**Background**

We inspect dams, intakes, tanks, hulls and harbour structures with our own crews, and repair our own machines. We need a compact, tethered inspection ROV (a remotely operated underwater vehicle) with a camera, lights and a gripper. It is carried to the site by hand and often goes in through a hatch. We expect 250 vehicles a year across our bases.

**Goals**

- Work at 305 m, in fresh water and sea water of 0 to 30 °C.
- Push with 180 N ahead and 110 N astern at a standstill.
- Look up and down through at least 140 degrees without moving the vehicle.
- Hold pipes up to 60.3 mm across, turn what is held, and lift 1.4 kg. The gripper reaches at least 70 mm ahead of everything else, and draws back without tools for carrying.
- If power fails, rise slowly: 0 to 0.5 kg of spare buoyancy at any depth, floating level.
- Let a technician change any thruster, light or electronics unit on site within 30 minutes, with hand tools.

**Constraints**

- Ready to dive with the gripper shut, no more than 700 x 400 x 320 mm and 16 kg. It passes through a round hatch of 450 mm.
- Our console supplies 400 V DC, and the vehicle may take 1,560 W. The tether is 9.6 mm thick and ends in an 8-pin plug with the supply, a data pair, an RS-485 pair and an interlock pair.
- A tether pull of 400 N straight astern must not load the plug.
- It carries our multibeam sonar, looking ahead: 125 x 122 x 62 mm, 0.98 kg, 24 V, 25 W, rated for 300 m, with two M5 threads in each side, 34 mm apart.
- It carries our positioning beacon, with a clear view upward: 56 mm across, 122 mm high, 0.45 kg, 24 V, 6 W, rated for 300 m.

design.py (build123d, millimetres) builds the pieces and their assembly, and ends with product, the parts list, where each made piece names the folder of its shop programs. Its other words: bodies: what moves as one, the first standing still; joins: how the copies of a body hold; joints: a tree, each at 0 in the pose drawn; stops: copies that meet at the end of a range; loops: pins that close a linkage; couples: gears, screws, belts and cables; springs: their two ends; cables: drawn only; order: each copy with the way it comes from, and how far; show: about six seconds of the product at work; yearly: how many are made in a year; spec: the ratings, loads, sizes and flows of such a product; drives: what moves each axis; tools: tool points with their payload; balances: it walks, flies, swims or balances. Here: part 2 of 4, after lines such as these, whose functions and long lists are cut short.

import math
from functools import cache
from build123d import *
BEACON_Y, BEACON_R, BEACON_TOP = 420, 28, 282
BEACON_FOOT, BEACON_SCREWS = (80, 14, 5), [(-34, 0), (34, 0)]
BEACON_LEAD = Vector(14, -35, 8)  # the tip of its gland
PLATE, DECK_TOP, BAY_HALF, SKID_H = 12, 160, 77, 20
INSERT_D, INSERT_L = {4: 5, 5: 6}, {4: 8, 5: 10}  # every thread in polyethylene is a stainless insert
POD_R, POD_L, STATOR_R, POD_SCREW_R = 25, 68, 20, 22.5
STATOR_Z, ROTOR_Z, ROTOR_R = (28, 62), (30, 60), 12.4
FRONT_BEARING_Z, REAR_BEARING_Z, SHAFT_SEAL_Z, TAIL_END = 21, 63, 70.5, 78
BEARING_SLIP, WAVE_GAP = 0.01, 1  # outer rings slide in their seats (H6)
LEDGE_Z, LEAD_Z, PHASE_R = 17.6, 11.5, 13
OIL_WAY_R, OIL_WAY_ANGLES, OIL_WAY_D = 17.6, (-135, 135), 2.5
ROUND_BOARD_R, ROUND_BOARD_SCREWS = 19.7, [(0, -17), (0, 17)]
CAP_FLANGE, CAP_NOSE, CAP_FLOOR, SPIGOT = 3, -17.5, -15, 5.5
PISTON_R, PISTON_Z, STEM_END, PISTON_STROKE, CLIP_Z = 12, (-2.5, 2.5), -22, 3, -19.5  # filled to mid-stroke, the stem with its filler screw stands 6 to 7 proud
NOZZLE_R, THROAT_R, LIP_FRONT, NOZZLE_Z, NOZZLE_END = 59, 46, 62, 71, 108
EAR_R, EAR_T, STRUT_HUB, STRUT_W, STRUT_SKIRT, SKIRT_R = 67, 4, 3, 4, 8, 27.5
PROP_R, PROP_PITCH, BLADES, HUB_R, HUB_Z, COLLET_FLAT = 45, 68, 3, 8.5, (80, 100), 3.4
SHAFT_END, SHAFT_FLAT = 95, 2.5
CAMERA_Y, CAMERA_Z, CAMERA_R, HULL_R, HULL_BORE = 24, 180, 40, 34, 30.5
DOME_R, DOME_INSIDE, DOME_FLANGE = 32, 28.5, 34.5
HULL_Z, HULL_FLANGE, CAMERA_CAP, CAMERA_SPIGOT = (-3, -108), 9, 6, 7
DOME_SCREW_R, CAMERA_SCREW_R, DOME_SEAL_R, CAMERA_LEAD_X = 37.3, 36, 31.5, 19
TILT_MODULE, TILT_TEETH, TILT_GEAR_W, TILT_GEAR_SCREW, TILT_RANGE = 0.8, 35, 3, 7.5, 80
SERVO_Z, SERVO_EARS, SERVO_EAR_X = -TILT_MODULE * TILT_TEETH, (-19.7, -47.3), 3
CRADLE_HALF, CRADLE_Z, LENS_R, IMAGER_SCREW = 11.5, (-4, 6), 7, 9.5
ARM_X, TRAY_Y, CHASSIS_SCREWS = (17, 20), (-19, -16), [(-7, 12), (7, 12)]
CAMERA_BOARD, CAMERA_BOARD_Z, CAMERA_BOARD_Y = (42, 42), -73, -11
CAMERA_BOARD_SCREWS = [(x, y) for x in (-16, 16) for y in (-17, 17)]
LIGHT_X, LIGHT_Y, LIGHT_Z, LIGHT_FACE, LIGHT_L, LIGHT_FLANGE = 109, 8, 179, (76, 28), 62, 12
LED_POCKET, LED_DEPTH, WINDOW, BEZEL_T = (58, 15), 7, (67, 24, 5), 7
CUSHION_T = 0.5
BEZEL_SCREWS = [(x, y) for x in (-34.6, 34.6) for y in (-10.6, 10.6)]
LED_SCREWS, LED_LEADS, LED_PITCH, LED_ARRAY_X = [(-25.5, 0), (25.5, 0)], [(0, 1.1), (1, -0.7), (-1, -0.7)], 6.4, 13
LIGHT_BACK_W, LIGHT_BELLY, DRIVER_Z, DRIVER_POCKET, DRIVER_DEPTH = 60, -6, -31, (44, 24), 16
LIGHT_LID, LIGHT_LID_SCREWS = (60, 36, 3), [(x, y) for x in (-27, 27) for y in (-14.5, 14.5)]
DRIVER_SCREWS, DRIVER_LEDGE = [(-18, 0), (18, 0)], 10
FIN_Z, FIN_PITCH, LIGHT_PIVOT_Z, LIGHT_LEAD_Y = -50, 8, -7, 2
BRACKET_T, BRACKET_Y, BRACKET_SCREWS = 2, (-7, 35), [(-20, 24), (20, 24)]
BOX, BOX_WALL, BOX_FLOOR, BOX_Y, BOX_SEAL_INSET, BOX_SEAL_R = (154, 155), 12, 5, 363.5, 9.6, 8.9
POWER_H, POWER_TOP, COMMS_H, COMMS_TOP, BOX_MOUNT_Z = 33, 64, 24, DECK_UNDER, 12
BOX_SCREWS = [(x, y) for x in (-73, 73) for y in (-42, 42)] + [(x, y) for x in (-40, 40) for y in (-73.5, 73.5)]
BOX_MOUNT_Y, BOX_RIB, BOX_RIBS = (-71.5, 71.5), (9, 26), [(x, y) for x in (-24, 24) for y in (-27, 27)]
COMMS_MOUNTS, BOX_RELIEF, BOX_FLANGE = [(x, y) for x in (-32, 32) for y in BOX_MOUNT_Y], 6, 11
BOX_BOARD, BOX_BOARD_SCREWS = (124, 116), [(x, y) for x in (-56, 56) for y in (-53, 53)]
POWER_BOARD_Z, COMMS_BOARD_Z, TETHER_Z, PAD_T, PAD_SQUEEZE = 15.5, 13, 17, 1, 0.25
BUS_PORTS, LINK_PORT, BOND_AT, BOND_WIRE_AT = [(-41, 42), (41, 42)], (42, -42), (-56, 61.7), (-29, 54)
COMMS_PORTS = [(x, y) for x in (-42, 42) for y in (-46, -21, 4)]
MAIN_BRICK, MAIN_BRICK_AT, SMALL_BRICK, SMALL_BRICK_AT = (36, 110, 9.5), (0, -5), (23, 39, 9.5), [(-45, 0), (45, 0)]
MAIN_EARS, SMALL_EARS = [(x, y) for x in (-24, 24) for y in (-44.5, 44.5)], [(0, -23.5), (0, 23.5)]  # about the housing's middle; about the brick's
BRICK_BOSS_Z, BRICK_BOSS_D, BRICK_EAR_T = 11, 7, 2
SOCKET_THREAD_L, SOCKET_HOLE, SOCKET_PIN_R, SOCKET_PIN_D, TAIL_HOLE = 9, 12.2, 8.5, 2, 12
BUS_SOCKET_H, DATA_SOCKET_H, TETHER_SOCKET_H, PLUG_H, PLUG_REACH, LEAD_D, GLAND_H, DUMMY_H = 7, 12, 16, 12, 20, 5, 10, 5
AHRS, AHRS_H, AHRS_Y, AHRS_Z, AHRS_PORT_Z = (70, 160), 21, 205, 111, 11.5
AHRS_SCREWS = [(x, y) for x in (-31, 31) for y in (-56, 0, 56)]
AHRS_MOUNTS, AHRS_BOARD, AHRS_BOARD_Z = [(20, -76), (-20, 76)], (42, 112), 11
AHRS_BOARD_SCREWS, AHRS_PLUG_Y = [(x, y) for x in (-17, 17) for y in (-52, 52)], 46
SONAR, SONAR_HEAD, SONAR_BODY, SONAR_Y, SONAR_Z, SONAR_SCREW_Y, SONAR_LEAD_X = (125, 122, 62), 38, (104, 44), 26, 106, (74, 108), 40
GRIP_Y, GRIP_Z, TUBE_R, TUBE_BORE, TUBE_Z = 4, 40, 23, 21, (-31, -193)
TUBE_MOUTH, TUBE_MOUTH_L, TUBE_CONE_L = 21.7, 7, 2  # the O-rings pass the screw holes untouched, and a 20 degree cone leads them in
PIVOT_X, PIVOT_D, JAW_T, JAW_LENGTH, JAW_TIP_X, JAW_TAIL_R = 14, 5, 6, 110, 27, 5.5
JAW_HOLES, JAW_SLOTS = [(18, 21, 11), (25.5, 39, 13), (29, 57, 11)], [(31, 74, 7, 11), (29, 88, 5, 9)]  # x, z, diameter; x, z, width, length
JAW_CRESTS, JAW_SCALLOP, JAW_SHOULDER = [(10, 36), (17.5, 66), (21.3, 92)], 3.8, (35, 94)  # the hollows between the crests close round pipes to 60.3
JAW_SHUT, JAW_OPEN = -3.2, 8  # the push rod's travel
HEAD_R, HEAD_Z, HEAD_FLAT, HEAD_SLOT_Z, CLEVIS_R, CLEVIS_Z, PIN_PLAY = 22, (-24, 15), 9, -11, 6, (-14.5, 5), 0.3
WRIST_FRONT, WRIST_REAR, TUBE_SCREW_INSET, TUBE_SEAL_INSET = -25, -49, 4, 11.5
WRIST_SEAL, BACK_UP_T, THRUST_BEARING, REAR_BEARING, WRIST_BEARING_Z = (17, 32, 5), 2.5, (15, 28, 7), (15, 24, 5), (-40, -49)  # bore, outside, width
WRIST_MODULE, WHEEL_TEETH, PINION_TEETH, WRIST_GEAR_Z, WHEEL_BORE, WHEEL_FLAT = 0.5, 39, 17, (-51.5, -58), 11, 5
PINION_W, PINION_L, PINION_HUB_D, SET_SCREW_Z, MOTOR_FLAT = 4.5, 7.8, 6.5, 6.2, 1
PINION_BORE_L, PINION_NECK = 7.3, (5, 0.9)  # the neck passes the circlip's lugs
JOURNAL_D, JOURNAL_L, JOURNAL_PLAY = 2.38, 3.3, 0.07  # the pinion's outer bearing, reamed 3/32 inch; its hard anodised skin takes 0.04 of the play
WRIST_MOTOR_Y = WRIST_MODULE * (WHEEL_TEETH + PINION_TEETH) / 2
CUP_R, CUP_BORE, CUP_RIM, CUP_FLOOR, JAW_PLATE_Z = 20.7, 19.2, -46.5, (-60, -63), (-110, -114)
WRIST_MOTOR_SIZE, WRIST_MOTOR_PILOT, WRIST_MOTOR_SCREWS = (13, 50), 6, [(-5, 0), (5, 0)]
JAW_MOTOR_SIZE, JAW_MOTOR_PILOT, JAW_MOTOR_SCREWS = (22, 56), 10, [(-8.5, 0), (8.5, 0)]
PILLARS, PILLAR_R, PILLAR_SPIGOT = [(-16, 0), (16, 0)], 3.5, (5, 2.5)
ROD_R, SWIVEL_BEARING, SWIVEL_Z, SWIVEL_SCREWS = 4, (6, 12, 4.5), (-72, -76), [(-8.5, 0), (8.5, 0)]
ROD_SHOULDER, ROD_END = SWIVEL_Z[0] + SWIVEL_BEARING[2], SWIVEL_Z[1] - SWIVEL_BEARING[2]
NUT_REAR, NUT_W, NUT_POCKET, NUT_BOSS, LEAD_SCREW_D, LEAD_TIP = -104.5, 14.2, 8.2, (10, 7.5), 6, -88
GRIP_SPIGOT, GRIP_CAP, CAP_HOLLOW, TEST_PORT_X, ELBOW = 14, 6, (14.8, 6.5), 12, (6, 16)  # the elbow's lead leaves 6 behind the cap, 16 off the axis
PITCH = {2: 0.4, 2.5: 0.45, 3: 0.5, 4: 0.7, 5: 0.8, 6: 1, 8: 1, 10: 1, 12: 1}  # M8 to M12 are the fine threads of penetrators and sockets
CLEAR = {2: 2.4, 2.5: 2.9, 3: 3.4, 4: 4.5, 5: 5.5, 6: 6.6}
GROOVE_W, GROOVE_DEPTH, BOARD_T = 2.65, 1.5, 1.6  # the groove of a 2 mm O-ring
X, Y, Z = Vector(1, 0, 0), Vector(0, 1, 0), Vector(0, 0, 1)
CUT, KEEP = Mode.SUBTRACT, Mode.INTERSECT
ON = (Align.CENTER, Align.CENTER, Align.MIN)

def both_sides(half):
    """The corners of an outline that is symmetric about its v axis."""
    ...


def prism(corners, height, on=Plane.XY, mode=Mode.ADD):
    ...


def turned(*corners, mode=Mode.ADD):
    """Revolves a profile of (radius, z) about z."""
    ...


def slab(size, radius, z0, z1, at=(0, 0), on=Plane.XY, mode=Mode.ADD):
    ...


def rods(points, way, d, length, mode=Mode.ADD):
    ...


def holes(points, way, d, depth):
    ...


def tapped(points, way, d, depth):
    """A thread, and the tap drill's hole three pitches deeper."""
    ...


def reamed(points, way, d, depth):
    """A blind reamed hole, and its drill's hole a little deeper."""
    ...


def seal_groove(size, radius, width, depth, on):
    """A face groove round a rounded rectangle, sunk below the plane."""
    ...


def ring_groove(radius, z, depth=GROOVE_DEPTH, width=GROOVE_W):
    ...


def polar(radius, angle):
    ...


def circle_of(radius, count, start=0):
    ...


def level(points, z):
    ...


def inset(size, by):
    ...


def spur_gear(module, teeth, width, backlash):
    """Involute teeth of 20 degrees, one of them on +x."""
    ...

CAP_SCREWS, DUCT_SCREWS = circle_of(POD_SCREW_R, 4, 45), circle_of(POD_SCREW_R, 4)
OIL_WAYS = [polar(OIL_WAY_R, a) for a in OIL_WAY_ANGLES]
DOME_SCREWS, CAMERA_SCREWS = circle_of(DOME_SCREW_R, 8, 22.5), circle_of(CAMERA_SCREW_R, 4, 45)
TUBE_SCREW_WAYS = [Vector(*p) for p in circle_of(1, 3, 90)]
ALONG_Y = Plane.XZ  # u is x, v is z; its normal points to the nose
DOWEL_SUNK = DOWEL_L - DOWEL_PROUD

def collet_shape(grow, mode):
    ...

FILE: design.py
# ======================================================================== camera
def make_camera_hull():
    front, rear = HULL_Z
    with BuildPart() as part:
        turned((DOME_INSIDE, front, -0.3), (CAMERA_R, front, -0.4), (CAMERA_R, front - HULL_FLANGE), (HULL_R, front - HULL_FLANGE), (HULL_R, rear + HULL_FLANGE), (CAMERA_R, rear + HULL_FLANGE),
               (CAMERA_R, rear, -0.4), (HULL_BORE, rear, -0.8), (HULL_BORE, front - 6), (DOME_INSIDE, front - 6))
        turned((DOME_SEAL_R - 1.05, front), (DOME_SEAL_R + 1.05, front), (DOME_SEAL_R + 1.05, front - 1.15), (DOME_SEAL_R - 1.05, front - 1.15), mode=CUT)
        tapped(level(DOME_SCREWS, front), -Z, 2, 5.4)
        holes(level(CAMERA_SCREWS, rear), Z, 3, HULL_FLANGE)
    return part.part


def make_dome_ring():
    with BuildPart() as part:
        turned((DOME_FLANGE + 0.3, HULL_Z[0], -0.3), (CAMERA_R, HULL_Z[0], -0.3), (CAMERA_R, 2.5, -0.4), (DOME_R + 0.5, 2.5, -0.5), (DOME_R + 0.5, 0.4), (DOME_FLANGE + 0.3, 0.4))
        holes(level(DOME_SCREWS, HULL_Z[0]), Z, CLEAR[2], 6)
    return part.part


def make_camera_cap():
    face, back, inside = HULL_Z[1], HULL_Z[1] - CAMERA_CAP, HULL_Z[1] + CAMERA_SPIGOT
    with BuildPart() as part:
        turned((0, inside), (HULL_BORE - 0.03, inside, -0.5), (HULL_BORE - 0.03, face), (CAMERA_R, face, -0.3), (CAMERA_R, back, -0.8), (0, back))
        ring_groove(HULL_BORE, face + CAMERA_SPIGOT / 2)
        holes(level(CAMERA_SCREWS, back), Z, CLEAR[3], CAMERA_CAP)
        holes([(CAMERA_LEAD_X, 0, back)], Z, 8, inside - back)
        tapped([(-CAMERA_LEAD_X, 0, back)], Z, 4, 7)  # the vacuum test port
        holes([(-CAMERA_LEAD_X, 0, back)], Z, 4 - PITCH[4], inside - back)
        tapped(level(CHASSIS_SCREWS, inside), -Z, 3, 6)
    return part.part


def make_camera_chassis():
    rear, (low, floor), (inner, outer) = HULL_Z[1] + CAMERA_SPIGOT, TRAY_Y, ARM_X
    bosses = [(x, floor, CAMERA_BOARD_Z + z) for x, z in CAMERA_BOARD_SCREWS]
    with BuildPart() as part:
        slab((2 * outer, floor - low), 0, rear, -17, (0, (low + floor) / 2))
        prism(both_sides([(outer, low), (outer, -12), (12, -4), (12, 17, 4)]), 3, Plane.XY.offset(rear))
        for s in (-1, 1):
            prism([(low, -26), (floor, -26), (floor, -19), (-8, -12), (4.5, -5, 4), (4.5, 4.5, 4), (-6, 4.5, 4), (low, -6)], outer - inner, Plane.YZ.offset(min(s * inner, s * outer)))
        rods([(inner, 0, 0)], -X, 8, inner - CRADLE_HALF - TILT_GEAR_W - 0.3)
        rods([(-inner, 0, 0)], X, 8, inner - CRADLE_HALF - 0.3)
        holes([(-outer, 0, 0)], X, 3.1, 2 * outer)
        for z in SERVO_EARS:
            slab((8, 4 - floor), 0, z - 2.1, z + 2.1, (SERVO_EAR_X - 4, (4 + floor) / 2))
            holes([(SERVO_EAR_X, 0, z)], -X, 1.8, 8)
        rods(bosses, Y, 6, CAMERA_BOARD_Y - floor)
        holes([(x, CAMERA_BOARD_Y, z) for x, y, z in bosses], -Y, 1.8, CAMERA_BOARD_Y - low)
        holes(level(CHASSIS_SCREWS, rear), Z, CLEAR[3], 3)
    return part.part


def make_camera_cradle():
    back, front = CRADLE_Z
    with BuildPart() as part:
        slab((2 * CRADLE_HALF, 26), 2, back, front)
        holes([(0, 0, back)], Z, 2 * LENS_R + 0.1, front - back)
        tapped([(0, s * IMAGER_SCREW, back) for s in (-1, 1)], Z, 2, 5)
        for s in (-1, 1):
            holes([(s * CRADLE_HALF, 0, 0)], X * -s, 3.1, 6)
        tapped([(CRADLE_HALF, s * TILT_GEAR_SCREW, 0) for s in (-1, 1)], -X, 2, 5.8)
    return part.part


def make_tilt_gear():
    with BuildPart() as part:
        spur_gear(TILT_MODULE, TILT_TEETH, TILT_GEAR_W, 0.1)
        holes([(0, 0, 0)], Z, 5, TILT_GEAR_W)
        holes([(0, s * TILT_GEAR_SCREW, 0) for s in (-1, 1)], Z, CLEAR[2], TILT_GEAR_W)
    return part.part


# ======================================================================== lights
BELLY = Plane((0, LIGHT_BELLY, DRIVER_Z), x_dir=X, z_dir=-Y)  # the driver pocket's rim, looking out
LED_SEAL, DRIVER_SEAL = (inset(LED_POCKET, -2.2), 6.2), (inset(DRIVER_POCKET, -2.3), 6.3)  # size and corner radius


def make_light_body():
    top = LIGHT_FACE[1] / 2
    with BuildPart() as part:
        slab(LIGHT_FACE, 3, -LIGHT_FLANGE, 0)
        side = LIGHT_BACK_W / 2
        prism(both_sides([(side, -LIGHT_L), (side, -LIGHT_FLANGE, 3), (side + 4, -LIGHT_FLANGE), (side + 4, 1 - LIGHT_FLANGE)]), top - LIGHT_BELLY, ALONG_Y.offset(-top))
        for x in (s * (10.5 + k * FIN_PITCH) for s in (-1, 1) for k in range(2)):
            slab((5.5, 24), 2.7, 0, -24, (x, FIN_Z - DRIVER_Z - 12), BELLY, CUT)
        slab(LED_POCKET, 4, -LED_DEPTH, 0, mode=CUT)
        seal_groove(*LED_SEAL, 2.1, 1.15, Plane.XY)
        tapped(level(BEZEL_SCREWS, 0), -Z, 2.5, 6)
        tapped(level(LED_SCREWS, -LED_DEPTH), -Z, 2, 4.2)
        slab(DRIVER_POCKET, 4, 0, -DRIVER_LEDGE, on=BELLY, mode=CUT)
        slab((28, DRIVER_POCKET[1]), 4, 0, -DRIVER_DEPTH, on=BELLY, mode=CUT)
        seal_groove(*DRIVER_SEAL, 2.1, 1.15, BELLY)
        tapped([BELLY.from_local_coords(p) for p in LIGHT_LID_SCREWS], Y, 2.5, 6)
        tapped([BELLY.from_local_coords((*p, -DRIVER_LEDGE)) for p in DRIVER_SCREWS], Y, 2, 4.2)
        holes([(0, 0, -LED_DEPTH)], -Z, 4, 14)
        tapped([(0, LIGHT_LEAD_Y, -LIGHT_L)], Z, 8, 7)
        holes([(0, LIGHT_LEAD_Y, -LIGHT_L)], Z, 7, 20)
        for s in (-1, 1):
            tapped([(s * LIGHT_FACE[0] / 2, 0, LIGHT_PIVOT_Z)], X * -s, 3, 5)
    return part.part


def make_light_bezel():
    with BuildPart() as part:
        slab(LIGHT_FACE, 3, 0, BEZEL_T)
        slab(inset(WINDOW, -0.5), 8.5, 0, WINDOW[2] + CUSHION_T - 0.1, mode=CUT)
        slab(inset(LED_POCKET, -2), 6, 0, BEZEL_T, mode=CUT)
        holes(level(BEZEL_SCREWS, 0), Z, CLEAR[2.5], BEZEL_T)
    return part.part


def make_window_cushion():
    with BuildPart() as part:
        slab(inset(WINDOW, -0.3), 8.3, 0, CUSHION_T)
        slab(inset(LED_POCKET, -2.1), 6.1, 0, CUSHION_T, mode=CUT)
    return part.part


def make_light_lid():
    with BuildPart() as part:
        slab(LIGHT_LID, 3, 0, LIGHT_LID[2])
        holes(level(LIGHT_LID_SCREWS, 0), Z, CLEAR[2.5], LIGHT_LID[2])
    return part.part


BRACKET_EAR = [(BRACKET_Y[0], 0), (BRACKET_Y[1], 0), (BRACKET_Y[1], 12), (7, LIGHT_Z - DECK_TOP + 7, 5), (BRACKET_Y[0], LIGHT_Z - DECK_TOP + 7, 5)]


def make_light_bracket():
    """A U of sheet; its origin lies on the deck under the light's pivot."""
    inner, pivot = LIGHT_FACE[0] / 2, LIGHT_Z - DECK_TOP
    outer, (front, rear) = inner + BRACKET_T, BRACKET_Y
    with BuildPart() as part:
        section = both_sides([(inner, BRACKET_T, BRACKET_T), (inner, pivot + 7), (outer, pivot + 7), (outer, 0, 2 * BRACKET_T)])
        prism(section, front - rear, ALONG_Y.offset(-front))
        prism(BRACKET_EAR, 2 * outer, Plane.YZ.offset(-outer), KEEP)
        holes([(-outer, 0, pivot)], X, CLEAR[3], 2 * outer)
        holes(level(BRACKET_SCREWS, 0), Z, CLEAR[5], BRACKET_T)
    return part.part


# ======================================================================== electronics modules
LINK_WAY, BUS_WAYS = Vector(-1, 0), [Vector(-math.copysign(1, x), -1).normalized() for x, y in BUS_PORTS]  # the ways that the plugs' leads leave, in the vehicle
COMMS_WAYS = [Vector(-math.copysign(1, x) * u, v).normalized() for (x, y), (u, v) in zip(COMMS_PORTS, [(0.5, -1), (1, -0.5), (1, -0.1), (0.5, -1), (1, -0.5), (-1, -1.2)])]
BRICK_SCREWS = MAIN_EARS + [(x + u, y + v) for x, y in SMALL_BRICK_AT for u, v in SMALL_EARS]


def tub(size, height, screws, board_screws, board_z):
    """A pressure housing milled from solid, with its seal groove, lid screws and board bosses."""
    slab(size, 3, 0, height)
    slab(inset(size, BOX_WALL), 6.5, board_z, height, mode=CUT)
    (wide, long), (x, y) = (v / 2 - BOX_WALL for v in size), (v - 4 for v in board_screws[-1])
    quarter = [(x, long, 6.5), (x, y, 3), (wide, y, 6.5)]  # the corners stay as ledges for the board
    prism(both_sides(quarter + [(u, -v, r) for u, v, r in reversed(quarter)]), board_z - BOX_FLOOR, Plane.XY.offset(BOX_FLOOR), CUT)
    seal_groove(inset(size, BOX_SEAL_INSET), BOX_SEAL_R, GROOVE_W + 0.05, GROOVE_DEPTH, Plane.XY.offset(height))
    tapped(level(screws, height), -Z, 3, 8)
    tapped(level(board_screws, board_z), -Z, 2.5, 5.2)


def module_box(height, board_z):
    """The four ribs carry floor and lid against the sea."""
    tub(BOX, height, BOX_SCREWS, BOX_BOARD_SCREWS, board_z)
    for at in BOX_RIBS:
        slab(BOX_RIB, 4, BOX_FLOOR, height, at)


def wall_relief(height, quarter):
    """What is milled off the walls under the lid's flange; quarter: a quarter of the outline that stays."""
    with BuildPart() as part:
        slab(inset(BOX, -1), 0, 0, height - BOX_FLANGE)
        prism(both_sides(quarter + [(u, -v, *r) for u, v, *r in reversed(quarter)]), height, mode=CUT)
    return part.part


def socket_seats(ports, ways):
    """A plain hole for each socket, and a blind one for the pin that sets its key."""
    holes(level(ports, 0), Z, SOCKET_HOLE, BOX_FLOOR)
    holes([(x + way.X * SOCKET_PIN_R, y - way.Y * SOCKET_PIN_R, 0) for (x, y), way in zip(ports, ways)], Z, SOCKET_PIN_D + 0.1, 2.5)


def make_power_housing():
    """Its walls are thinned, but for the tether's boss and the corners that the side plates are screwed to."""
    (wide, long), (side, full) = (v / 2 - BOX_RELIEF for v in BOX), (v / 2 for v in BOX)
    relief = wall_relief(POWER_H, [(11, full), (18, long, 6.5), (52, long, 6.5), (59, full), (side, full), (side, 65), (wide, 58, 6.5)])
    with BuildPart() as part:
        module_box(POWER_H, POWER_BOARD_Z)
        add(relief, mode=CUT)
        for x, y in MAIN_EARS:  # feet on the ribs
            slab((BOX_RIB[0], 17), 4, BOX_FLOOR, BRICK_BOSS_Z, (x, y - math.copysign(4.5, y)))
        rods(level(BRICK_SCREWS[len(MAIN_EARS):], BOX_FLOOR), Z, BRICK_BOSS_D, BRICK_BOSS_Z - BOX_FLOOR)
        tapped(level(BRICK_SCREWS, BRICK_BOSS_Z), -Z, 3, 5)
        tapped([(*BOND_AT, POWER_BOARD_Z)], -Z, 3, 6.5)
        socket_seats(BUS_PORTS + [LINK_PORT], BUS_WAYS + [LINK_WAY])
        holes([(0, BOX[1] / 2, TETHER_Z)], -Y, 12, BOX_WALL)
        for s in (-1, 1):
            tapped([(s * BOX[0] / 2, y, BOX_MOUNT_Z) for y in BOX_MOUNT_Y], X * -s, 5, 12.5)
    return part.part


def make_comms_housing():
    """Its walls are thinned, but for the four bosses that hang it on the deck."""
    (wide, long), full, x = (v / 2 - BOX_RELIEF for v in BOX), BOX[1] / 2, COMMS_MOUNTS[-1][0]
    relief = wall_relief(COMMS_H, [(x - 14, long, 6.5), (x - 7, full), (x + 7, full), (x + 14, long, 6.5), (wide, long, 4)])
    with BuildPart() as part:
        module_box(COMMS_H, COMMS_BOARD_Z)
        add(relief, mode=CUT)
        socket_seats(COMMS_PORTS, COMMS_WAYS)
        tapped(level(COMMS_MOUNTS, 0), Z, 5, 12.5)
    return part.part


def make_attitude_housing():
    with BuildPart() as part:
        tub(AHRS, AHRS_H, AHRS_SCREWS, AHRS_BOARD_SCREWS, AHRS_BOARD_Z)
        holes([(0, AHRS[1] / 2, AHRS_PORT_Z)], -Y, 8, BOX_WALL)
        holes([(0, -AHRS[1] / 2, AHRS_PORT_Z)], Y, 10, BOX_WALL)
        holes(level(AHRS_MOUNTS, 0), Z, CLEAR[4], AHRS_H)
    return part.part


def lid(size, screws, mounts=()):
    with BuildPart() as part:
        slab(size, 3, 0, BOX_FLOOR)
        holes(level(screws, 0), Z, CLEAR[3], BOX_FLOOR)
        for x, y in mounts:
            holes([(x, y, 0)], Z, CLEAR[4], BOX_FLOOR)
    return part.part


def make_module_lid():
    return lid(BOX, BOX_SCREWS)


def make_attitude_lid():
    return lid(AHRS, AHRS_SCREWS, AHRS_MOUNTS)


# ======================================================================== circuit boards
def board(size, radius, screws, d, bore=0, ribs=(), ports=(), notches=()):
    """A bare board; a single size makes it round."""
    with BuildPart() as part:
        slab(size, radius, 0, BOARD_T) if radius else rods([(0, 0, 0)], Z, size, BOARD_T)
        holes(level(screws, 0), Z, d, BOARD_T)
        if bore:
            holes([(0, 0, 0)], Z, bore, BOARD_T)
        for at in ribs:
            slab(inset(BOX_RIB, -0.6), 4.6, 0, BOARD_T, at, mode=CUT)
        for at in ports:  # a socket's tails come up through the board
            holes([(*at, 0)], Z, TAIL_HOLE, BOARD_T)
        for at in notches:
            with BuildSketch():
                SlotCenterPoint(Vector(*at) * 1.2, at, OIL_WAY_D)
            extrude(amount=BOARD_T, mode=CUT)
    return part.part


LED_BOARD, DRIVER_BOARD = inset(LED_POCKET, 0.4), inset(DRIVER_POCKET, 0.5)


def make_thruster_board():
    """Notched over the housing's oil ways; it lies face down, turned about x."""
    return board(2 * ROUND_BOARD_R, 0, ROUND_BOARD_SCREWS, 2.2, notches=OIL_WAYS)


def make_gripper_board():
    return board(2 * ROUND_BOARD_R, 0, ROUND_BOARD_SCREWS, 2.2, bore=5.5)


def make_camera_board():
    return board(CAMERA_BOARD, 2, CAMERA_BOARD_SCREWS, 2.4)


def make_led_board():
    return board(LED_BOARD, 3.8, LED_SCREWS, 2.2)


def make_light_board():
    return board(DRIVER_BOARD, 3.8, DRIVER_SCREWS, 2.2)


def make_power_board():
    return board(BOX_BOARD, 5, BOX_BOARD_SCREWS, 2.7, ribs=BOX_RIBS, ports=BUS_PORTS + [LINK_PORT])


def make_comms_board():
    return board(BOX_BOARD, 5, BOX_BOARD_SCREWS, 2.7, ribs=BOX_RIBS, ports=COMMS_PORTS)


def make_attitude_board():
    return board(AHRS_BOARD, 2, AHRS_BOARD_SCREWS, 2.7)


# ======================================================================== gripper
def spigot_corners(z, way):
    """The stepped spigot of a cap that leaves z along way: wide under the screws, narrow at the seal."""
    step = z + way * (TUBE_MOUTH_L - 0.5)
    return [(TUBE_MOUTH - 0.03, z), (TUBE_MOUTH - 0.03, step, -0.3), (TUBE_BORE - 0.03, step)]


def tube_spigot(z, way):
    """Seal groove and three radial screws of such a spigot."""
    ring_groove(TUBE_BORE, z + way * TUBE_SEAL_INSET)
    for out in TUBE_SCREW_WAYS:
        tapped([out * TUBE_MOUTH + Z * (z + way * TUBE_SCREW_INSET)], -out, 3, 4.5)


def make_gripper_tube():
    front, rear = TUBE_Z
    mouth = lambda z, way: [(TUBE_R, z, -0.2), (TUBE_MOUTH, z, -0.3), (TUBE_MOUTH, z + way * TUBE_MOUTH_L), (TUBE_BORE, z + way * (TUBE_MOUTH_L + TUBE_CONE_L))]
    with BuildPart() as part:
        turned(*mouth(front, -1), *reversed(mouth(rear, 1)))
        for out in TUBE_SCREW_WAYS:
            holes([out * TUBE_R + Z * z for z in (front - TUBE_SCREW_INSET, rear + TUBE_SCREW_INSET)], -out, CLEAR[3], 3)
    return part.part


def make_wrist_housing():
    """Seats, from the sea inward, the seal, its back-up ring, a 7902 and a 6802; its rear end is the pilot of the motor cup, and bears the pinion's journal."""
    (first, second), seal, pilot = WRIST_BEARING_Z, WRIST_SEAL[1] / 2, CUP_BORE - 0.02
    front, rear = ((size[1] + BEARING_SLIP) / 2 for size in (THRUST_BEARING, REAR_BEARING))
    ledge, shoulder = WRIST_FRONT - WRIST_SEAL[2] - BACK_UP_T, second + REAR_BEARING[2]
    with BuildPart() as part:
        turned((seal, WRIST_FRONT, -0.4), (TUBE_R, WRIST_FRONT, -1), (TUBE_R, TUBE_Z[0], -0.2), *spigot_corners(TUBE_Z[0], -1), (TUBE_BORE - 0.03, CUP_RIM, -0.4), (pilot, CUP_RIM), (pilot, WRIST_REAR, -0.3),
               (rear, WRIST_REAR, -0.3), (rear, shoulder), (11, shoulder), (11, first), (front, first), (front, ledge, -0.3), (seal, ledge))
        tube_spigot(TUBE_Z[0], -1)
        tapped(level(PILLARS, WRIST_REAR), Z, 3, 5.5)
        reamed([(0, WRIST_MOTOR_Y, WRIST_REAR)], Z, JOURNAL_D, JOURNAL_L + 0.3)
    return part.part


def make_back_up_ring():
    """Bears the seal's whole back against the sea, up to 0.1 from the spindle."""
    bore, outside = WRIST_SEAL[0] / 2 + 0.1, WRIST_SEAL[1] / 2 - 0.02
    with BuildPart() as part:
        turned((bore, 0, -0.3), (outside, 0, -0.3), (outside, BACK_UP_T), (bore, BACK_UP_T))
    return part.part


def make_gripper_cap():
    face, inside, back = TUBE_Z[1], TUBE_Z[1] + GRIP_SPIGOT, TUBE_Z[1] - GRIP_CAP
    hollow, floor = CAP_HOLLOW[0], inside - CAP_HOLLOW[1]
    with BuildPart() as part:
        turned((hollow, inside), (TUBE_BORE - 0.03, inside, -0.4), *reversed(spigot_corners(face, 1)), (TUBE_R, face, -0.2), (TUBE_R, back, -2), (4, back), (4, floor), (hollow, floor))
        tube_spigot(face, 1)
        tapped(level(ROUND_BOARD_SCREWS, inside), -Z, 2, 4.2)
        tapped([(TEST_PORT_X, 0, back)], Z, 4, 7)  # the vacuum test port
        holes([(TEST_PORT_X, 0, back)], Z, 4 - PITCH[4], floor - back)
    return part.part


def make_wrist_head():
    """The hollow wrist spindle, forked for the jaws."""
    back, front = HEAD_Z
    end, shoulder, journal = WRIST_GEAR_Z[1] - 1, WRIST_BEARING_Z[0] + THRUST_BEARING[2], 7.503  # k5
    with BuildPart() as part:
        turned((CLEVIS_R + 0.1, front, -0.4), (12, front), (HEAD_R, 3), (HEAD_R, back, -1), (8.5, back), (8.5, shoulder, -0.3), (journal, shoulder), (journal, WRIST_GEAR_Z[0], -0.3),
               (WHEEL_BORE / 2 - 0.03, WRIST_GEAR_Z[0]), (WHEEL_BORE / 2 - 0.03, end, -0.4), (ROD_R, end), (ROD_R, -19, -0.5), (CLEVIS_R + 0.1, -19))
        ring_groove(journal, WRIST_REAR - 0.55, 0.35, 1.1)  # DIN 471 size 15
        for s in (-1, 1):
            slab((50, 20), 0, -8, front, (0, s * (HEAD_FLAT + 10)), mode=CUT)
            slab((12, 2), 0, end, WRIST_GEAR_Z[0], (0, s * (WHEEL_FLAT + 0.95)), mode=CUT)  # drives the wheel
        slab((50, JAW_T + 0.2), 0, HEAD_SLOT_Z, front, mode=CUT)
        holes([(s * PIVOT_X, -HEAD_FLAT, 0) for s in (-1, 1)], Y, PIVOT_D, 2 * HEAD_FLAT)
        slab((PIVOT_D + 0.3, JAW_OPEN - JAW_SHUT + PIVOT_D + 1), 2.6, -HEAD_FLAT, HEAD_FLAT, (0, (JAW_OPEN + JAW_SHUT) / 2), ALONG_Y, CUT)  # guides the cross pin
    return part.part


def make_push_rod():
    """Its rear end carries the swivel's two thrust bearings."""
    rod, journal, end = ROD_R - 0.03, SWIVEL_BEARING[0] / 2 - 0.01, ROD_END - 0.02
    with BuildPart() as part:
        turned((0, CLEVIS_Z[1]), (CLEVIS_R, CLEVIS_Z[1], -0.6), (CLEVIS_R, CLEVIS_Z[0], -0.4), (rod, CLEVIS_Z[0]), (rod, ROD_SHOULDER, -0.2), (journal, ROD_SHOULDER), (journal, end, -0.3), (0, end))
        ring_groove(ROD_R, -35, 1.15, 2)
        tapped([(0, 0, end)], Z, 4, 8.5)
        slab((14, JAW_T + 0.2), 0, HEAD_SLOT_Z, CLEVIS_Z[1], mode=CUT)
        holes([(0, -CLEVIS_R, 0)], Y, PIVOT_D, 2 * CLEVIS_R)
    return part.part


def make_jaw():
    """Flat in x and y, about its pivot; the tail is halved to lap the other jaw's, and a narrow claw stands on the shoulder."""
    at = lambda x, *z: (x - PIVOT_X, *z)
    crests = [at(*p) for p in JAW_CRESTS]
    with BuildPart() as part:
        with BuildSketch():
            with BuildLine():
                Polyline(crests[0], at(6.5, 24), at(4, 8), at(-2.5, JAW_TAIL_R))
                ThreePointArc(at(-2.5, JAW_TAIL_R), at(-2.5 - JAW_TAIL_R, 0), at(-2.5, -JAW_TAIL_R))
                Line(at(-2.5, -JAW_TAIL_R), at(13, -7))
                ThreePointArc(at(13, -7), at(18.5, -5.5), at(21, -1))
                ThreePointArc(at(21, -1), at(38, 52), at(*JAW_SHOULDER))
                Polyline(at(*JAW_SHOULDER), at(30.5, 100), at(JAW_TIP_X + 1.5, JAW_LENGTH), at(JAW_TIP_X - 1.5, JAW_LENGTH), at(24.5, 100), crests[-1])
                for near, far in zip(crests, crests[1:]):
                    SagittaArc(far, near, JAW_SCALLOP)
            make_face()
            with Locations(at(-1.1, 0)):
                SlotCenterToCenter(2.6, PIVOT_D + 0.1, mode=CUT)
            for x, z, width, length in JAW_SLOTS:
                with Locations(at(x, z)):
                    SlotOverall(length, width, rotation=90, mode=CUT)
        extrude(amount=JAW_T, dir=Z)
        prism([at(-9, -9), at(8.5, -9), at(8.5, 20, 4), at(-9, 20)], JAW_T, Plane.XY.offset(JAW_T / 2 - 0.1), CUT)
        holes([(0, 0, 0)], Z, PIVOT_D, JAW_T)
        for x, z, d in JAW_HOLES:
            holes([(*at(x, z), 0)], Z, d, JAW_T)
    return part.part


def make_jaw_pin():
    """Each jaw's pivot, and the rod's cross pin; it reaches through the head's flats."""
    grip, shank = 2 * HEAD_FLAT + PIN_PLAY, PIVOT_D / 2 - 0.025
    with BuildPart() as part:
        turned((0, 1.5), (4, 1.5, -0.4), (4, 0), (shank, 0), (shank, -grip - 2, -0.3), (0, -grip - 2))
        ring_groove(PIVOT_D / 2, -grip - 0.37, 0.5, 0.74)  # DIN 6799 size 4
    return part.part


def make_wrist_wheel():
    width = WRIST_GEAR_Z[0] - WRIST_GEAR_Z[1]
    with BuildPart() as part:
        spur_gear(WRIST_MODULE, WHEEL_TEETH, width, 0.06)
        with BuildSketch():
            Circle(WHEEL_BORE / 2)
            Rectangle(2 * WHEEL_FLAT, WHEEL_BORE + 1, mode=KEEP)
        extrude(amount=width, mode=CUT)
    return part.part


def make_wrist_pinion():
    """Borne at both ends: by the gearhead's shaft, and by its own journal, which runs greased in the wrist housing."""
    hub, neck, journal, shoulder = PINION_HUB_D / 2, PINION_NECK[0] / 2, (JOURNAL_D - JOURNAL_PLAY) / 2, PINION_L + PINION_NECK[1]
    with BuildPart() as part:
        spur_gear(WRIST_MODULE, PINION_TEETH, PINION_W, 0.06)
        turned((0, PINION_W), (hub, PINION_W), (hub, PINION_L), (neck, PINION_L), (neck, shoulder), (journal, shoulder, 0.3), (journal, shoulder + JOURNAL_L, -0.3), (0, shoulder + JOURNAL_L))
        reamed([(0, 0, 0)], Z, 3, PINION_BORE_L)
        holes([(0, 0, SET_SCREW_Z)], X, 2, PINION_HUB_D)
    return part.part


def make_wrist_motor_cup():
    """Sits on the wrist housing's pilot, which sets the gears' centres."""
    floor, back = CUP_FLOOR
    with BuildPart() as part:
        turned((CUP_BORE, CUP_RIM, -0.3), (CUP_R, CUP_RIM), (CUP_R, back, -0.4), (SWIVEL_BEARING[1] / 2 + 0.5, back), (SWIVEL_BEARING[1] / 2 + 0.5, floor), (CUP_BORE, floor))
        holes(level(PILLARS, back), Z, PILLAR_SPIGOT[0], floor - back)
        holes([(0, WRIST_MOTOR_Y, back)], Z, WRIST_MOTOR_PILOT, floor - back)
        holes([(x, WRIST_MOTOR_Y + y, back) for x, y in WRIST_MOTOR_SCREWS], Z, CLEAR[2], floor - back)
        holes([(0, CUP_R, WRIST_GEAR_Z[1] + SET_SCREW_Z)], -Y, 4, 3)  # for the pinion's set screw
    return part.part


def make_jaw_motor_plate():
    """Notched for the wrist motor."""
    front, back = JAW_PLATE_Z
    with BuildPart() as part:
        with BuildSketch(Plane.XY.offset(back)):
            Circle(CUP_R)
            SlotCenterPoint((0, CUP_R), (0, WRIST_MOTOR_Y), WRIST_MOTOR_SIZE[0] + 0.8, mode=CUT)
        extrude(amount=front - back)
        holes(level(PILLARS, back), Z, PILLAR_SPIGOT[0], front - back)
        holes([(0, 0, back)], Z, JAW_MOTOR_PILOT, front - back)
        holes(level(JAW_MOTOR_SCREWS, back), Z, CLEAR[2.5], front - back)
    return part.part

def make_guide_pillar():
    """A spigot at each end stands in a reamed hole."""
    length, bore, spigot, reach = CUP_FLOOR[1] - JAW_PLATE_Z[0], CLEAR[3] / 2, PILLAR_SPIGOT[0] / 2 - 0.01, PILLAR_SPIGOT[1]
    with BuildPart() as part:
        turned((bore, -reach), (spigot, -reach, -0.3), (spigot, 0), (PILLAR_R, 0, -0.2), (PILLAR_R, length, -0.2), (spigot, length), (spigot, length + reach, -0.3), (bore, length + reach))
    return part.part


def make_lead_nut():
    """Slides between the two pillars; its pocket holds the swivel's rear bearing."""
    front, rear = SWIVEL_Z[1], NUT_REAR
    with BuildPart() as part:
        slab((2 * PILLARS[1][0], NUT_W), 2, rear + NUT_BOSS[1], front)
        rods([(0, 0, rear)], Z, *NUT_BOSS)
        holes(level(PILLARS, rear), Z, 2 * PILLAR_R + 0.3, front - rear)
        holes([(0, 0, front)], -Z, SWIVEL_BEARING[1] + 0.2, NUT_POCKET)
        holes([(0, 0, rear)], Z, LEAD_SCREW_D, front - rear)
        holes(level(SWIVEL_SCREWS, rear), Z, CLEAR[2.5], front - rear)
    return part.part


def make_swivel_plate():
    """Screwed to the lead nut, it pushes and pulls the rod between two thrust bearings, and lets it turn with the wrist."""
    front, rear = SWIVEL_Z
    with BuildPart() as part:
        slab((23, NUT_W), 2, rear, front)
        holes([(0, 0, rear)], Z, SWIVEL_BEARING[0] + 0.4, front - rear)
        holes(level(SWIVEL_SCREWS, rear), Z, 2.5, front - rear)
    return part.part


def make_dome_cushion():
    with BuildPart() as part:
        turned((DOME_R + 0.3, 0), (DOME_FLANGE, 0), (DOME_FLANGE, CUSHION_T), (DOME_R + 0.3, CUSHION_T))
    return part.part


# ======================================================================== bought parts
HEADS = {  # diameter, height and key of each standard's head
    "ISO4762": {2: (3.8, 2, 1.5), 2.5: (4.5, 2.5, 2), 3: (5.5, 3, 2.5), 4: (7, 4, 3)},
    "ISO7380": {2.5: (4.7, 1.4, 1.5), 3: (5.7, 1.65, 2), 4: (7.6, 2.2, 2.5), 5: (9.5, 2.75, 3), 6: (10.5, 3.3, 4)},
    "ISO7045": {2: (4, 1.6, 1.5)},
    "TAPPING": {2.2: (4.2, 1.8, 1.5)},
}


def hexagon(flats, z0, z1, mode=Mode.ADD):
    with BuildSketch(Plane.XY.offset(z0)) as sketch:
        RegularPolygon(flats / 2, 6, major_radius=False)
    extrude(sketch.sketch, z1 - z0, mode=mode)


def make_screw(standard, d, length):
    across, high, key = HEADS[standard][d]
    crown = [(across / 2, high, -0.1 * d)] if standard == "ISO4762" else [(across / 2, 0.2 * high), (0.42 * across, 0.6 * high), (0.29 * across + 0.1 * (d < 2.5), high)]
    tip = [(d / 2, 0.8 * d - length), (0.2, -length)] if standard == "TAPPING" else [(d / 2, -length, -0.12 * d)]
    with BuildPart() as part:
        turned((0, high), *reversed(crown), (across / 2, 0), (d / 2, 0), *tip, (0, -length))
        hexagon(key, 0.45 * high, high, CUT)
    return part.part


def make_ring(bore, outside, width):
    """A bearing ring, washer or magnet rotor."""
    with BuildPart() as part:
        turned((bore / 2, 0), (outside / 2, 0), (outside / 2, width), (bore / 2, width))
    return part.part


def make_shaft_washer():
    """The turning race of a thrust bearing; the other race and the balls lie under it."""
    bore, outside, high = SWIVEL_BEARING
    with BuildPart() as part:
        turned((bore / 2, 3), (outside / 2 - 0.1, 3), (outside / 2 - 0.1, high), (bore / 2, high))
    return part.part


def make_o_ring(bore, cord):
    with BuildPart() as part:
        Torus((bore + cord) / 2, cord / 2)
    return part.part


def make_face_seal(size, radius, cord):
    """An O-ring as it lies in a rectangular groove."""
    with BuildSketch() as run:
        RectangleRounded(*size, radius)
    path = run.wire()
    with BuildPart() as part:
        with BuildSketch(Plane(path @ 0, z_dir=path % 0)):
            Circle(cord / 2)
        sweep(path=path)
    return part.part


def make_lip_seal(bore, outside, width):
    """Its open side, which must face the higher pressure, is at z = 0. Its rubber rim is oversize, and holds it in its seat."""
    with BuildPart() as part:
        turned((outside / 2 + 0.08, 0), (outside / 2 + 0.08, width), (bore / 2 + 0.6, width), (bore / 2, 1.5), (bore / 2 + 0.6, 0.5), (bore / 2 + 1.6, 0.5), (bore / 2 + 1.8, width - 1.5), (outside / 2 - 1.2, width - 1.5), (outside / 2 - 1.2, 0))
    return part.part


def make_clip(groove, outside, thick):
    with BuildPart() as part:
        add(make_ring(groove, outside, thick))
        prism([(0, 0.4 * groove), (0, -0.4 * groove), (outside, -0.5 * groove), (outside, 0.5 * groove)], thick, mode=CUT)
    return part.part


def make_lock_nut():  # ISO 7040 M6
    with BuildPart() as part:
        hexagon(10, 0, 5.2)
        turned((0, 5.2), (4.7, 5.2), (4.7, 7, 1), (0, 7))
        holes([(0, 0, 0)], Z, 6, 7)
    return part.part


def make_dowel(d, length):
    with BuildPart() as part:
        turned((0, 0), (d / 2, 0, -0.3), (d / 2, length, -0.3), (0, length))
    return part.part


def make_insert(d):
    with BuildPart() as part:
        rods([(0, 0, 0)], -Z, INSERT_D[d], INSERT_L[d])
        holes([(0, 0, 0)], -Z, d, INSERT_L[d])
    return part.part


def make_thumb_screw():  # DIN 464 M5
    with BuildPart() as part:
        turned((0, 11.5), (10, 11.5, -0.5), (10, 7.5, -0.5), (5, 7.5), (5, 0), (2.5, 0), (2.5, -25, -0.6), (0, -25))
        holes(level(circle_of(10.5, 20), 7.5), Z, 1.8, 4)
    return part.part


def make_eye_bolt():
    with BuildPart() as part:
        turned((0, 4), (7, 4, -1), (7, 0), (3, 0), (3, -20, -0.6), (0, -20))
        with Locations(Location((0, 0, 12.5), (0, 90, 0))):
            Torus(8, 2.5)
    return part.part


def make_stator():
    """Twelve teeth in a laminated ring, with the potted end windings."""
    front, rear = STATOR_Z
    with BuildPart() as part:
        turned((ROTOR_R + 0.4, front), (STATOR_R - 0.02, front), (STATOR_R - 0.02, rear - 4), (STATOR_R - 1.5, rear - 4), (STATOR_R - 1.5, rear, 1.5), (ROTOR_R + 0.4, rear))
        with PolarLocations(ROTOR_R + 0.4, 12):
            with Locations((0, 0, front + 4)):
                Box(2.4, 1.4, rear - front - 8, align=ON, mode=CUT)
    return part.part


def make_collet():
    with BuildPart() as part:
        collet_shape(0, Mode.ADD)
        rods([(0, 0, HUB_Z[1] - 2)], Z, 6, 10)
        holes([(0, 0, HUB_Z[0] - 0.5)], Z, 6.04, SHAFT_END - HUB_Z[0] + 1)
        holes([(0, 0, HUB_Z[0] - 0.5)], Z, 7.2, 6)
        slab((1, 3.4), 0, HUB_Z[0] + 6.2, SHAFT_END + 0.5, (SHAFT_FLAT + 0.52, 0))
        slab((14, 0.8), 0, HUB_Z[0] - 0.5, HUB_Z[0] + 6, mode=CUT)
        for s in (-1, 1):
            slab((2, 9), 0, HUB_Z[1] - 6.5, HUB_Z[1], (s * (COLLET_FLAT + 1), 0), mode=CUT)
    return part.part


def make_collet_jaws():
    """The slit spring sleeve that the collet's taper closes on the shaft."""
    with BuildPart() as part:
        add(make_ring(5.96, 7.2, 6).moved(Pos(Z=HUB_Z[0] - 0.5)))
        slab((4, 0.8), 0, HUB_Z[0] - 0.5, HUB_Z[0] + 6, (3, 0), mode=CUT)
    return part.part


def make_gland():
    with BuildPart() as part:
        turned((0, -5), (4, -5, -0.4), (4, 0), (4.8, 4), (3.6, GLAND_H), (0, GLAND_H))
        hexagon(11, 0, 4)
    return part.part


def make_elbow_gland():
    """A banjo whose lead leaves along +x."""
    high, reach = ELBOW
    with BuildPart() as part:
        turned((0, -5), (4, -5, -0.4), (4, 0), (6, 0), (6, GLAND_H + 0.5), (0, GLAND_H + 0.5))
        hexagon(10, GLAND_H + 0.5, GLAND_H + 3)
        with Locations(Plane((3, 0, high), z_dir=X)):
            Cone(4.2, 3.4, reach - 3, align=ON)
    return part.part


def make_back_nut():
    with BuildPart() as part:
        hexagon(15, 0, 3)
        holes([(0, 0, 0)], Z, 12, 3)
    return part.part


def make_ring_tag():
    with BuildPart() as part:
        rods([(0, 0, 0)], Z, 6, 0.8)
        slab((9, 3), 0, 0, 0.8, (4.5, 0))
        holes([(0, 0, 0)], Z, 3.2, 0.8)
    return part.part


def make_socket(height, pinned=True):
    with BuildPart() as part:
        turned((0, -SOCKET_THREAD_L), (6, -SOCKET_THREAD_L, -0.6), (6, 0), (7.5, 0), (7.5, height, -0.5), (5, height), (5, height - 5), (0, height - 5))
        hexagon(17, 0, 2)
        slab((2, 1.6), 0, height - 5, height, (-5, 0))  # key
        if pinned:
            rods([(-SOCKET_PIN_R, 0, 0)], -Z, SOCKET_PIN_D, 2)
    return part.part


def plug_nose():
    rods([(0, 0, -4.5)], Z, 10, 4.5)
    slab((2.2, 1.8), 0, -4.5, 0, (-5, 0), mode=CUT)


def make_plug(stackable):
    """A moulded right-angle plug whose lead leaves along +x."""
    with BuildPart() as part:
        turned((0, 0), (9.5, 0, -0.5), (9.5, PLUG_H, 1.5), (0, PLUG_H))
        with Locations(Plane((6, 0, PLUG_H / 2), z_dir=X)):
            Cone(5.5, 3.6, PLUG_REACH - 6, align=ON)
        plug_nose()
        if stackable:
            holes([(0, 0, PLUG_H)], -Z, 10, 5)
            slab((2, 1.6), 0, PLUG_H - 5, PLUG_H, (-5, 0))
    return part.part


def make_dummy_plug():
    """Seals the last socket of a stack."""
    with BuildPart() as part:
        turned((0, 0), (9.5, 0, -0.5), (9.5, DUMMY_H, 1.5), (0, DUMMY_H))
        plug_nose()
    return part.part


def make_tether_plug():
    with BuildPart() as part:
        turned((0, 0), (12, 0, -1), (12, 20, -1), (9, 20), (6, 40), (0, 40))
        holes(level(circle_of(12.6, 10), 2), Z, 3, 16)
        plug_nose()
    return part.part


def make_pressure_sensor():
    with BuildPart() as part:
        rods([(0, 0, -10)], Z, 10, 10)
        hexagon(15, 0, 8)
        holes([(0, 0, 8)], -Z, 3, 6)
    return part.part


def make_thermal_pad(brick):
    with BuildPart() as part:
        slab(brick, 1, 0, PAD_T + PAD_SQUEEZE)
    return part.part


def make_converter(brick, ears):
    """A brick whose ears are screwed down on bosses, which sets the squeeze of its thermal pad."""
    seat = BRICK_BOSS_Z - BOX_FLOOR - PAD_T
    with BuildPart() as part:
        slab(brick, 1, 0, brick[2])
        for x, y in ears:
            slab((16, 7) if x else (7, 16), 2, seat, seat + BRICK_EAR_T, (x - math.copysign(4.5, x), y) if x else (x, y - math.copysign(4.5, y)))
        holes(level(ears, seat), Z, CLEAR[3], BRICK_EAR_T)
    return part.part


def make_dome():
    with BuildPart() as part:
        Sphere(DOME_R, arc_size1=0, align=None)
        rods([(0, 0, HULL_Z[0])], Z, 2 * DOME_FLANGE, -HULL_Z[0])
        Sphere(DOME_INSIDE, arc_size1=0, align=None, mode=CUT)
        holes([(0, 0, HULL_Z[0])], Z, 2 * DOME_INSIDE, -HULL_Z[0])
    return part.part


def make_light_window():
    with BuildPart() as part:
        slab(WINDOW, 8, 0, WINDOW[2])
    return part.part


def make_imager():
    back = CRADLE_Z[0]
    with BuildPart() as part:
        slab((20, 24), 2, back - 4, back)
        turned((0, back), (LENS_R, back), (LENS_R, 17, -0.6), (5.5, 17), (5, 15.5), (0, 16.5))
        holes([(0, s * IMAGER_SCREW, back) for s in (-1, 1)], -Z, CLEAR[2], 4)
    return part.part


def make_servo():
    with BuildPart() as part:
        slab((12, 23), 1, -13.5, 10.5, (0, SERVO_Z - 5.5), Plane.YZ)
        slab((12, 32), 1, SERVO_EAR_X, SERVO_EAR_X + 2, (0, sum(SERVO_EARS) / 2), Plane.YZ)
        holes([(SERVO_EAR_X, 0, z) for z in SERVO_EARS], X, 2.4, 2)
        holes([(5, 0, SERVO_Z)], X, 5.1, 6)
    return part.part


def make_servo_output():
    end = CRADLE_HALF + TILT_GEAR_W - 0.1
    with BuildPart() as part:
        turned((0, 5.1), (2.5, 5.1), (2.5, 10.7), (3.5, 10.7), (3.5, CRADLE_HALF), (2.545, CRADLE_HALF), (2.545, end), (0, end))
        holes(level(circle_of(2.6, 20), CRADLE_HALF), Z, 0.5, TILT_GEAR_W)  # the spline that bites into the gear
        holes([(0, 0, end)], -Z, 3, 7.5)
    return part.part


def make_gearmotor(size, pilot, shaft, screws, d):
    radius, length = size[0] / 2, size[1]
    with BuildPart() as part:
        turned((shaft / 2 + 0.03, -6), (shaft / 2 + 0.03, 1.5), (pilot / 2 - 0.02, 1.5), (pilot / 2 - 0.02, 0), (radius, 0, -0.3), (radius, -20), (radius - 0.4, -20), (radius - 0.4, -length, -0.5), (0, -length), (0, -6))
        holes(level(screws, 0), -Z, d, 5)
    return part.part


def make_wrist_motor_shaft():
    end = WRIST_GEAR_Z[1] + PINION_BORE_L - 0.1 - CUP_FLOOR[1]
    with BuildPart() as part:
        turned((0, -5.9), (1.49, -5.9), (1.49, end, -0.3), (0, end))
        slab((3, 1), 0, end - 6, end, (0, MOTOR_FLAT + 0.5), mode=CUT)
    return part.part


def make_set_screw():
    with BuildPart() as part:
        turned((0, 0), (1, 0), (1, -2, -0.25), (0, -2))
        hexagon(0.9, -0.8, 0, CUT)
    return part.part


LEAD_LENGTH = LEAD_TIP - JAW_PLATE_Z[1]


def make_lead_screw():
    with BuildPart() as part:
        turned((0, -5.9), (2, -5.9), (2, 1.7), (LEAD_SCREW_D / 2, 1.7), (LEAD_SCREW_D / 2, LEAD_LENGTH, -0.5), (0, LEAD_LENGTH))
    return part.part


LED_GRID = [(i * LED_PITCH, j * LED_PITCH / 2) for i in (-1, 0, 1) for j in (-1, 1)]


def make_reflector():
    with BuildPart() as part:
        slab((3 * LED_PITCH + 0.6, 2 * LED_PITCH + 0.6), 2, 0, 4.5)
        holes(level(LED_GRID, 0), Z, LED_PITCH - 0.6, 4.5)
    return part.part


def make_sonar():
    wide, long, high = SONAR
    with BuildPart() as part:
        slab((wide, high), 14, -SONAR_HEAD, -4)
        slab(SONAR_BODY, 10, -long, -SONAR_HEAD)
        slab((wide - 4, high - 26), 16, -4, 0, (0, -9))  # the transducer's face
        slab((wide - 22, 12), 5, -1, 0, (0, -9), mode=CUT)
        rods([(SONAR_LEAD_X, 0, -long)], -Z, 12, GLAND_H)
        for s in (-1, 1):
            holes([(s * SONAR_BODY[0] / 2, 0, SONAR_Y - y) for y in SONAR_SCREW_Y], X * -s, 5, 13)
    return part.part


def make_beacon():
    high = BEACON_TOP - DECK_TOP
    with BuildPart() as part:
        turned((0, 0), (BEACON_R, 0, -1), (BEACON_R, high - 12, 40), (BEACON_R - 2.5, high, 1), (BEACON_R - 5, high, 1), (BEACON_R - 6, high - 7), (13, high - 7), (10, high - 2, 5), (0, high - 2))
        ring_groove(BEACON_R, high - 36, 0.6, 1)
        rods([BEACON_LEAD], Y, 10, BEACON_R)
        slab(BEACON_FOOT, 6, 0, BEACON_FOOT[2])
        holes(level(BEACON_SCREWS, 0), Z, CLEAR[5], BEACON_FOOT[2])
    return part.part


# ======================================================================== the vehicle, put together
places, bodies, joins, joints, drives, couples, loops, stops, springs, cables = {}, {"frame": []}, [], [], [], [], [], [], [], []


PAIR, PLUG_TOP = [(-1, "red plastic"), (1, "black plastic")], 3  # a supply's two cores, and the height of a board's plugs
MOTOR_CORES = [(-0.9, -0.5, "red plastic"), (0.9, -0.5, "black plastic"), (0, 1, "grey plastic")]  # the third is the encoder's or the signal


def spot(at, z_dir=Z, x_dir=None):
    return Location(Plane(at, x_dir=x_dir, z_dir=z_dir))


def up(z):
    return Location((0, 0, z))


class Unit:
    """A sub-assembly: where it lies in the vehicle, and the steps that build it, in its own coordinates."""

    def __init__(self, name, place=Location(), travel=150, body="frame"):
        self.name, self.place, self.travel, self.body, self.steps = name, place, travel, body, []

    def at(self, *p):
        return [round(v, 3) for v in (self.place * Location(Vector(*p))).position]

    def way(self, v):
        return [round(c, 4) for c in (self.place * Location(v)).position - self.place.position]

    def aside(self, name):
        return Unit(f"{self.name} {name}", self.place, self.travel, self.body)

    def copy(self, piece, where=Location(), body=None):
        places.setdefault(piece, []).append(self.place * where)
        name = f"{piece}-{len(places[piece])}"
        if (body or self.body) != "frame":
            bodies.setdefault(body or self.body, []).append(name)
        return name

    def step(self, names, way=None, travel=None, **more):
        self.steps.append({"put": names, **({"from": self.way(way), "travel": travel or self.travel} if way else {}), **more})

    def put(self, piece, where=Location(), way=None, body=None, travel=None, **more):
        name = self.copy(piece, where, body)
        self.step([name], way, travel, **more)
        return name

    def screws(self, piece, points, way, body=None, travel=40):
        self.step([self.copy(piece, spot(p, way), body) for p in points], way, travel)

    def stretch(self, piece, where, body=None):
        """An O-ring that is stretched into its groove."""
        return self.put(piece, where, body=body, in_place="opened")

    def bearing(self, size, where, way, body, outer_body=None):
        rings = [self.copy(f"Bearing {size} outer", where, outer_body), self.copy(f"Bearing {size} inner", where, body)]
        self.step(rings, way)
        return rings

    def pressed(self, piece, host, points, way):
        """Inserts or dowels, pressed into a plate from this side."""
        names = [self.copy(piece, spot(p, way)) for p in points]
        self.step(names, way, 30)
        joins.extend([name, host, "press"] for name in names)

    def inserts(self, host, d, points, way):
        self.pressed(f"Insert M{d}", host, points, way)

    def dowels(self, host, points, way):
        self.pressed("Frame dowel", host, [Vector(*p) - way * DOWEL_SUNK for p in points], way)

    def fit(self, other, way, travel=None, **more):
        self.steps.append({"group": other.name, "steps": other.steps})
        self.step([f"@{other.name}"], way, travel, **more)

    def joint(self, name, kind, at, axis, on=None, **more):
        joints.append({"name": name, "type": kind, "on": on or self.body, "moves": name, "at": self.at(at), "axis": self.way(axis), **more})

    def lead(self, d, *points, finish="black rubber"):
        """A cable through points (x, y, z), each followed by its direction and its body where these matter."""
        where, run = [Vector(*p[:3]) for p in points], []
        for k, p in enumerate(points):
            along = p[3] if len(p) > 3 else (where[min(k + 1, len(points) - 1)] - where[k]).normalized() + (where[k] - where[max(k - 1, 0)]).normalized() if 0 < k < len(points) - 1 else where[1] - where[0] if k == 0 else where[k] - where[k - 1]
            run.append([p[4] if len(p) > 4 else self.body, self.at(where[k]), self.way(along.normalized())])
        cables.append({"d": d, "finish": finish, "through": run})


def thruster(name, place, propeller, ring, ring_turn=0):
    unit, spin, slide = Unit(f"{name} thruster", place), f"{name} propeller", f"{name} compensator"
    housing = unit.put("Thruster housing")
    stator = unit.put("Stator", way=Z)
    rotating = unit.aside("rotor")
    shaft = rotating.put("Thruster shaft", body=spin)
    rotor = rotating.put("Rotor", up(ROTOR_Z[0]), -Z, spin)
    front = rotating.bearing(688, up(FRONT_BEARING_Z), -Z, spin)
    rear = rotating.bearing(698, up(REAR_BEARING_Z), Z, spin)
    unit.fit(rotating, Z)
    tail = unit.aside("tail")
    cap = tail.put("Thruster tail")
    seal = tail.put("Shaft seal", up(SHAFT_SEAL_Z), -Z)
    wave = tail.put("Wave spring", up(REAR_BEARING_Z + 6), -Z)
    tail.stretch("Pod seal", up(POD_L - SPIGOT / 2 + 0.2))
    unit.fit(tail, Z)
    unit.screws("Screw M2.5x8", level(CAP_SCREWS, NOZZLE_Z), Z)
    unit.put("Thruster board", spot((0, 0, LEDGE_Z), -Z, X), -Z)
    unit.screws("Screw M2x5", level(ROUND_BOARD_SCREWS, LEDGE_Z - BOARD_T), -Z)
    unit.put("Penetrator", spot((POD_R - 1.2, 0, LEAD_Z), X, Y), X)
    nose, plunger = unit.aside("nose"), unit.aside("piston")
    cylinder = nose.put("Thruster nose")
    spring = nose.put("Compensator spring", up(CAP_FLOOR), Z)
    piston = plunger.put("Compensator piston", body=slide)
    plunger.stretch("Piston seal", up(sum(PISTON_Z) / 2), slide)
    nose.fit(plunger, Z)
    clip = nose.put("Stem clip", up(CLIP_Z - 0.72), -X, slide, 20)
    nose.stretch("Pod seal", up(SPIGOT / 2 - 0.2))
    unit.fit(nose, -Z)
    unit.screws("Screw M2.5x8", level(CAP_SCREWS, -CAP_FLANGE), -Z)
    unit.put("Filler washer", spot((0, 0, STEM_END), -Z), -Z, slide, 20)
    unit.screws("Screw M3x8", [(0, 0, STEM_END - 0.5)], -Z, slide)  # shuts the pod once it has been evacuated and filled with oil through the stem; the oil is no piece
    duct = unit.aside("duct")
    ring, nozzle = duct.put(ring, Rot(Z=ring_turn)), duct.put("Nozzle", way=Z)
    unit.fit(duct, Z)
    unit.screws("Screw M2.5x12", level(DUCT_SCREWS, NOZZLE_Z + STRUT_HUB), Z)
    collet = unit.copy("Collet jaws", body=spin)
    unit.step([unit.copy("Collet", body=spin), collet], Z)
    unit.put(propeller, way=Z, body=spin)
    unit.put("Lock nut", up(HUB_Z[1]), Z, spin)
    joins.extend([[stator, housing, "glue"], [rotor, shaft, "glue"], [front[1], shaft, "press"], [rear[1], shaft, "press"],
                  [seal, cap, "press"], [wave, cap, "press"], [ring, nozzle, "weld"], [collet, shaft, "clamp"]])  # the nozzle is welded by ultrasound
    unit.joint(spin, "hinge", (0, 0, HUB_Z[0]), Z)
    drives.append({"joint": spin, "by": [stator, rotor], "rated": 0.7, "peak": 1.0, "speed": 4200 * 6})  # 100 N ahead takes 0.68 N m, 300 W at the shaft
    unit.joint(slide, "slide", (0, 0, PISTON_Z[0]), Z, range=[-PISTON_STROKE, PISTON_STROKE], holds_by="load")  # the load is the oil, 0.9 to 1.5 bar above the sea
    stops.extend([{"joint": slide, "at": -PISTON_STROKE, "between": [piston, cylinder]}, {"joint": slide, "at": PISTON_STROKE, "between": [clip, cylinder]}])
    springs.append({"copy": spring, "from": ["frame", unit.at(0, 0, CAP_FLOOR)], "to": [slide, unit.at(0, 0, PISTON_Z[0])]})
    for angle in (150, 180, 210):
        unit.lead(2.6, (*polar(PHASE_R - 0.5, angle), LEDGE_Z), (*polar(PHASE_R - 0.5, angle), STATOR_Z[0]), finish="red plastic")
    for y, finish in PAIR:
        unit.lead(2.4, (POD_R - 6.2, -1.4 * y, LEAD_Z - 1, -X), (12.4, -3 * y, LEDGE_Z - BOARD_T, Z), finish=finish)
    return unit
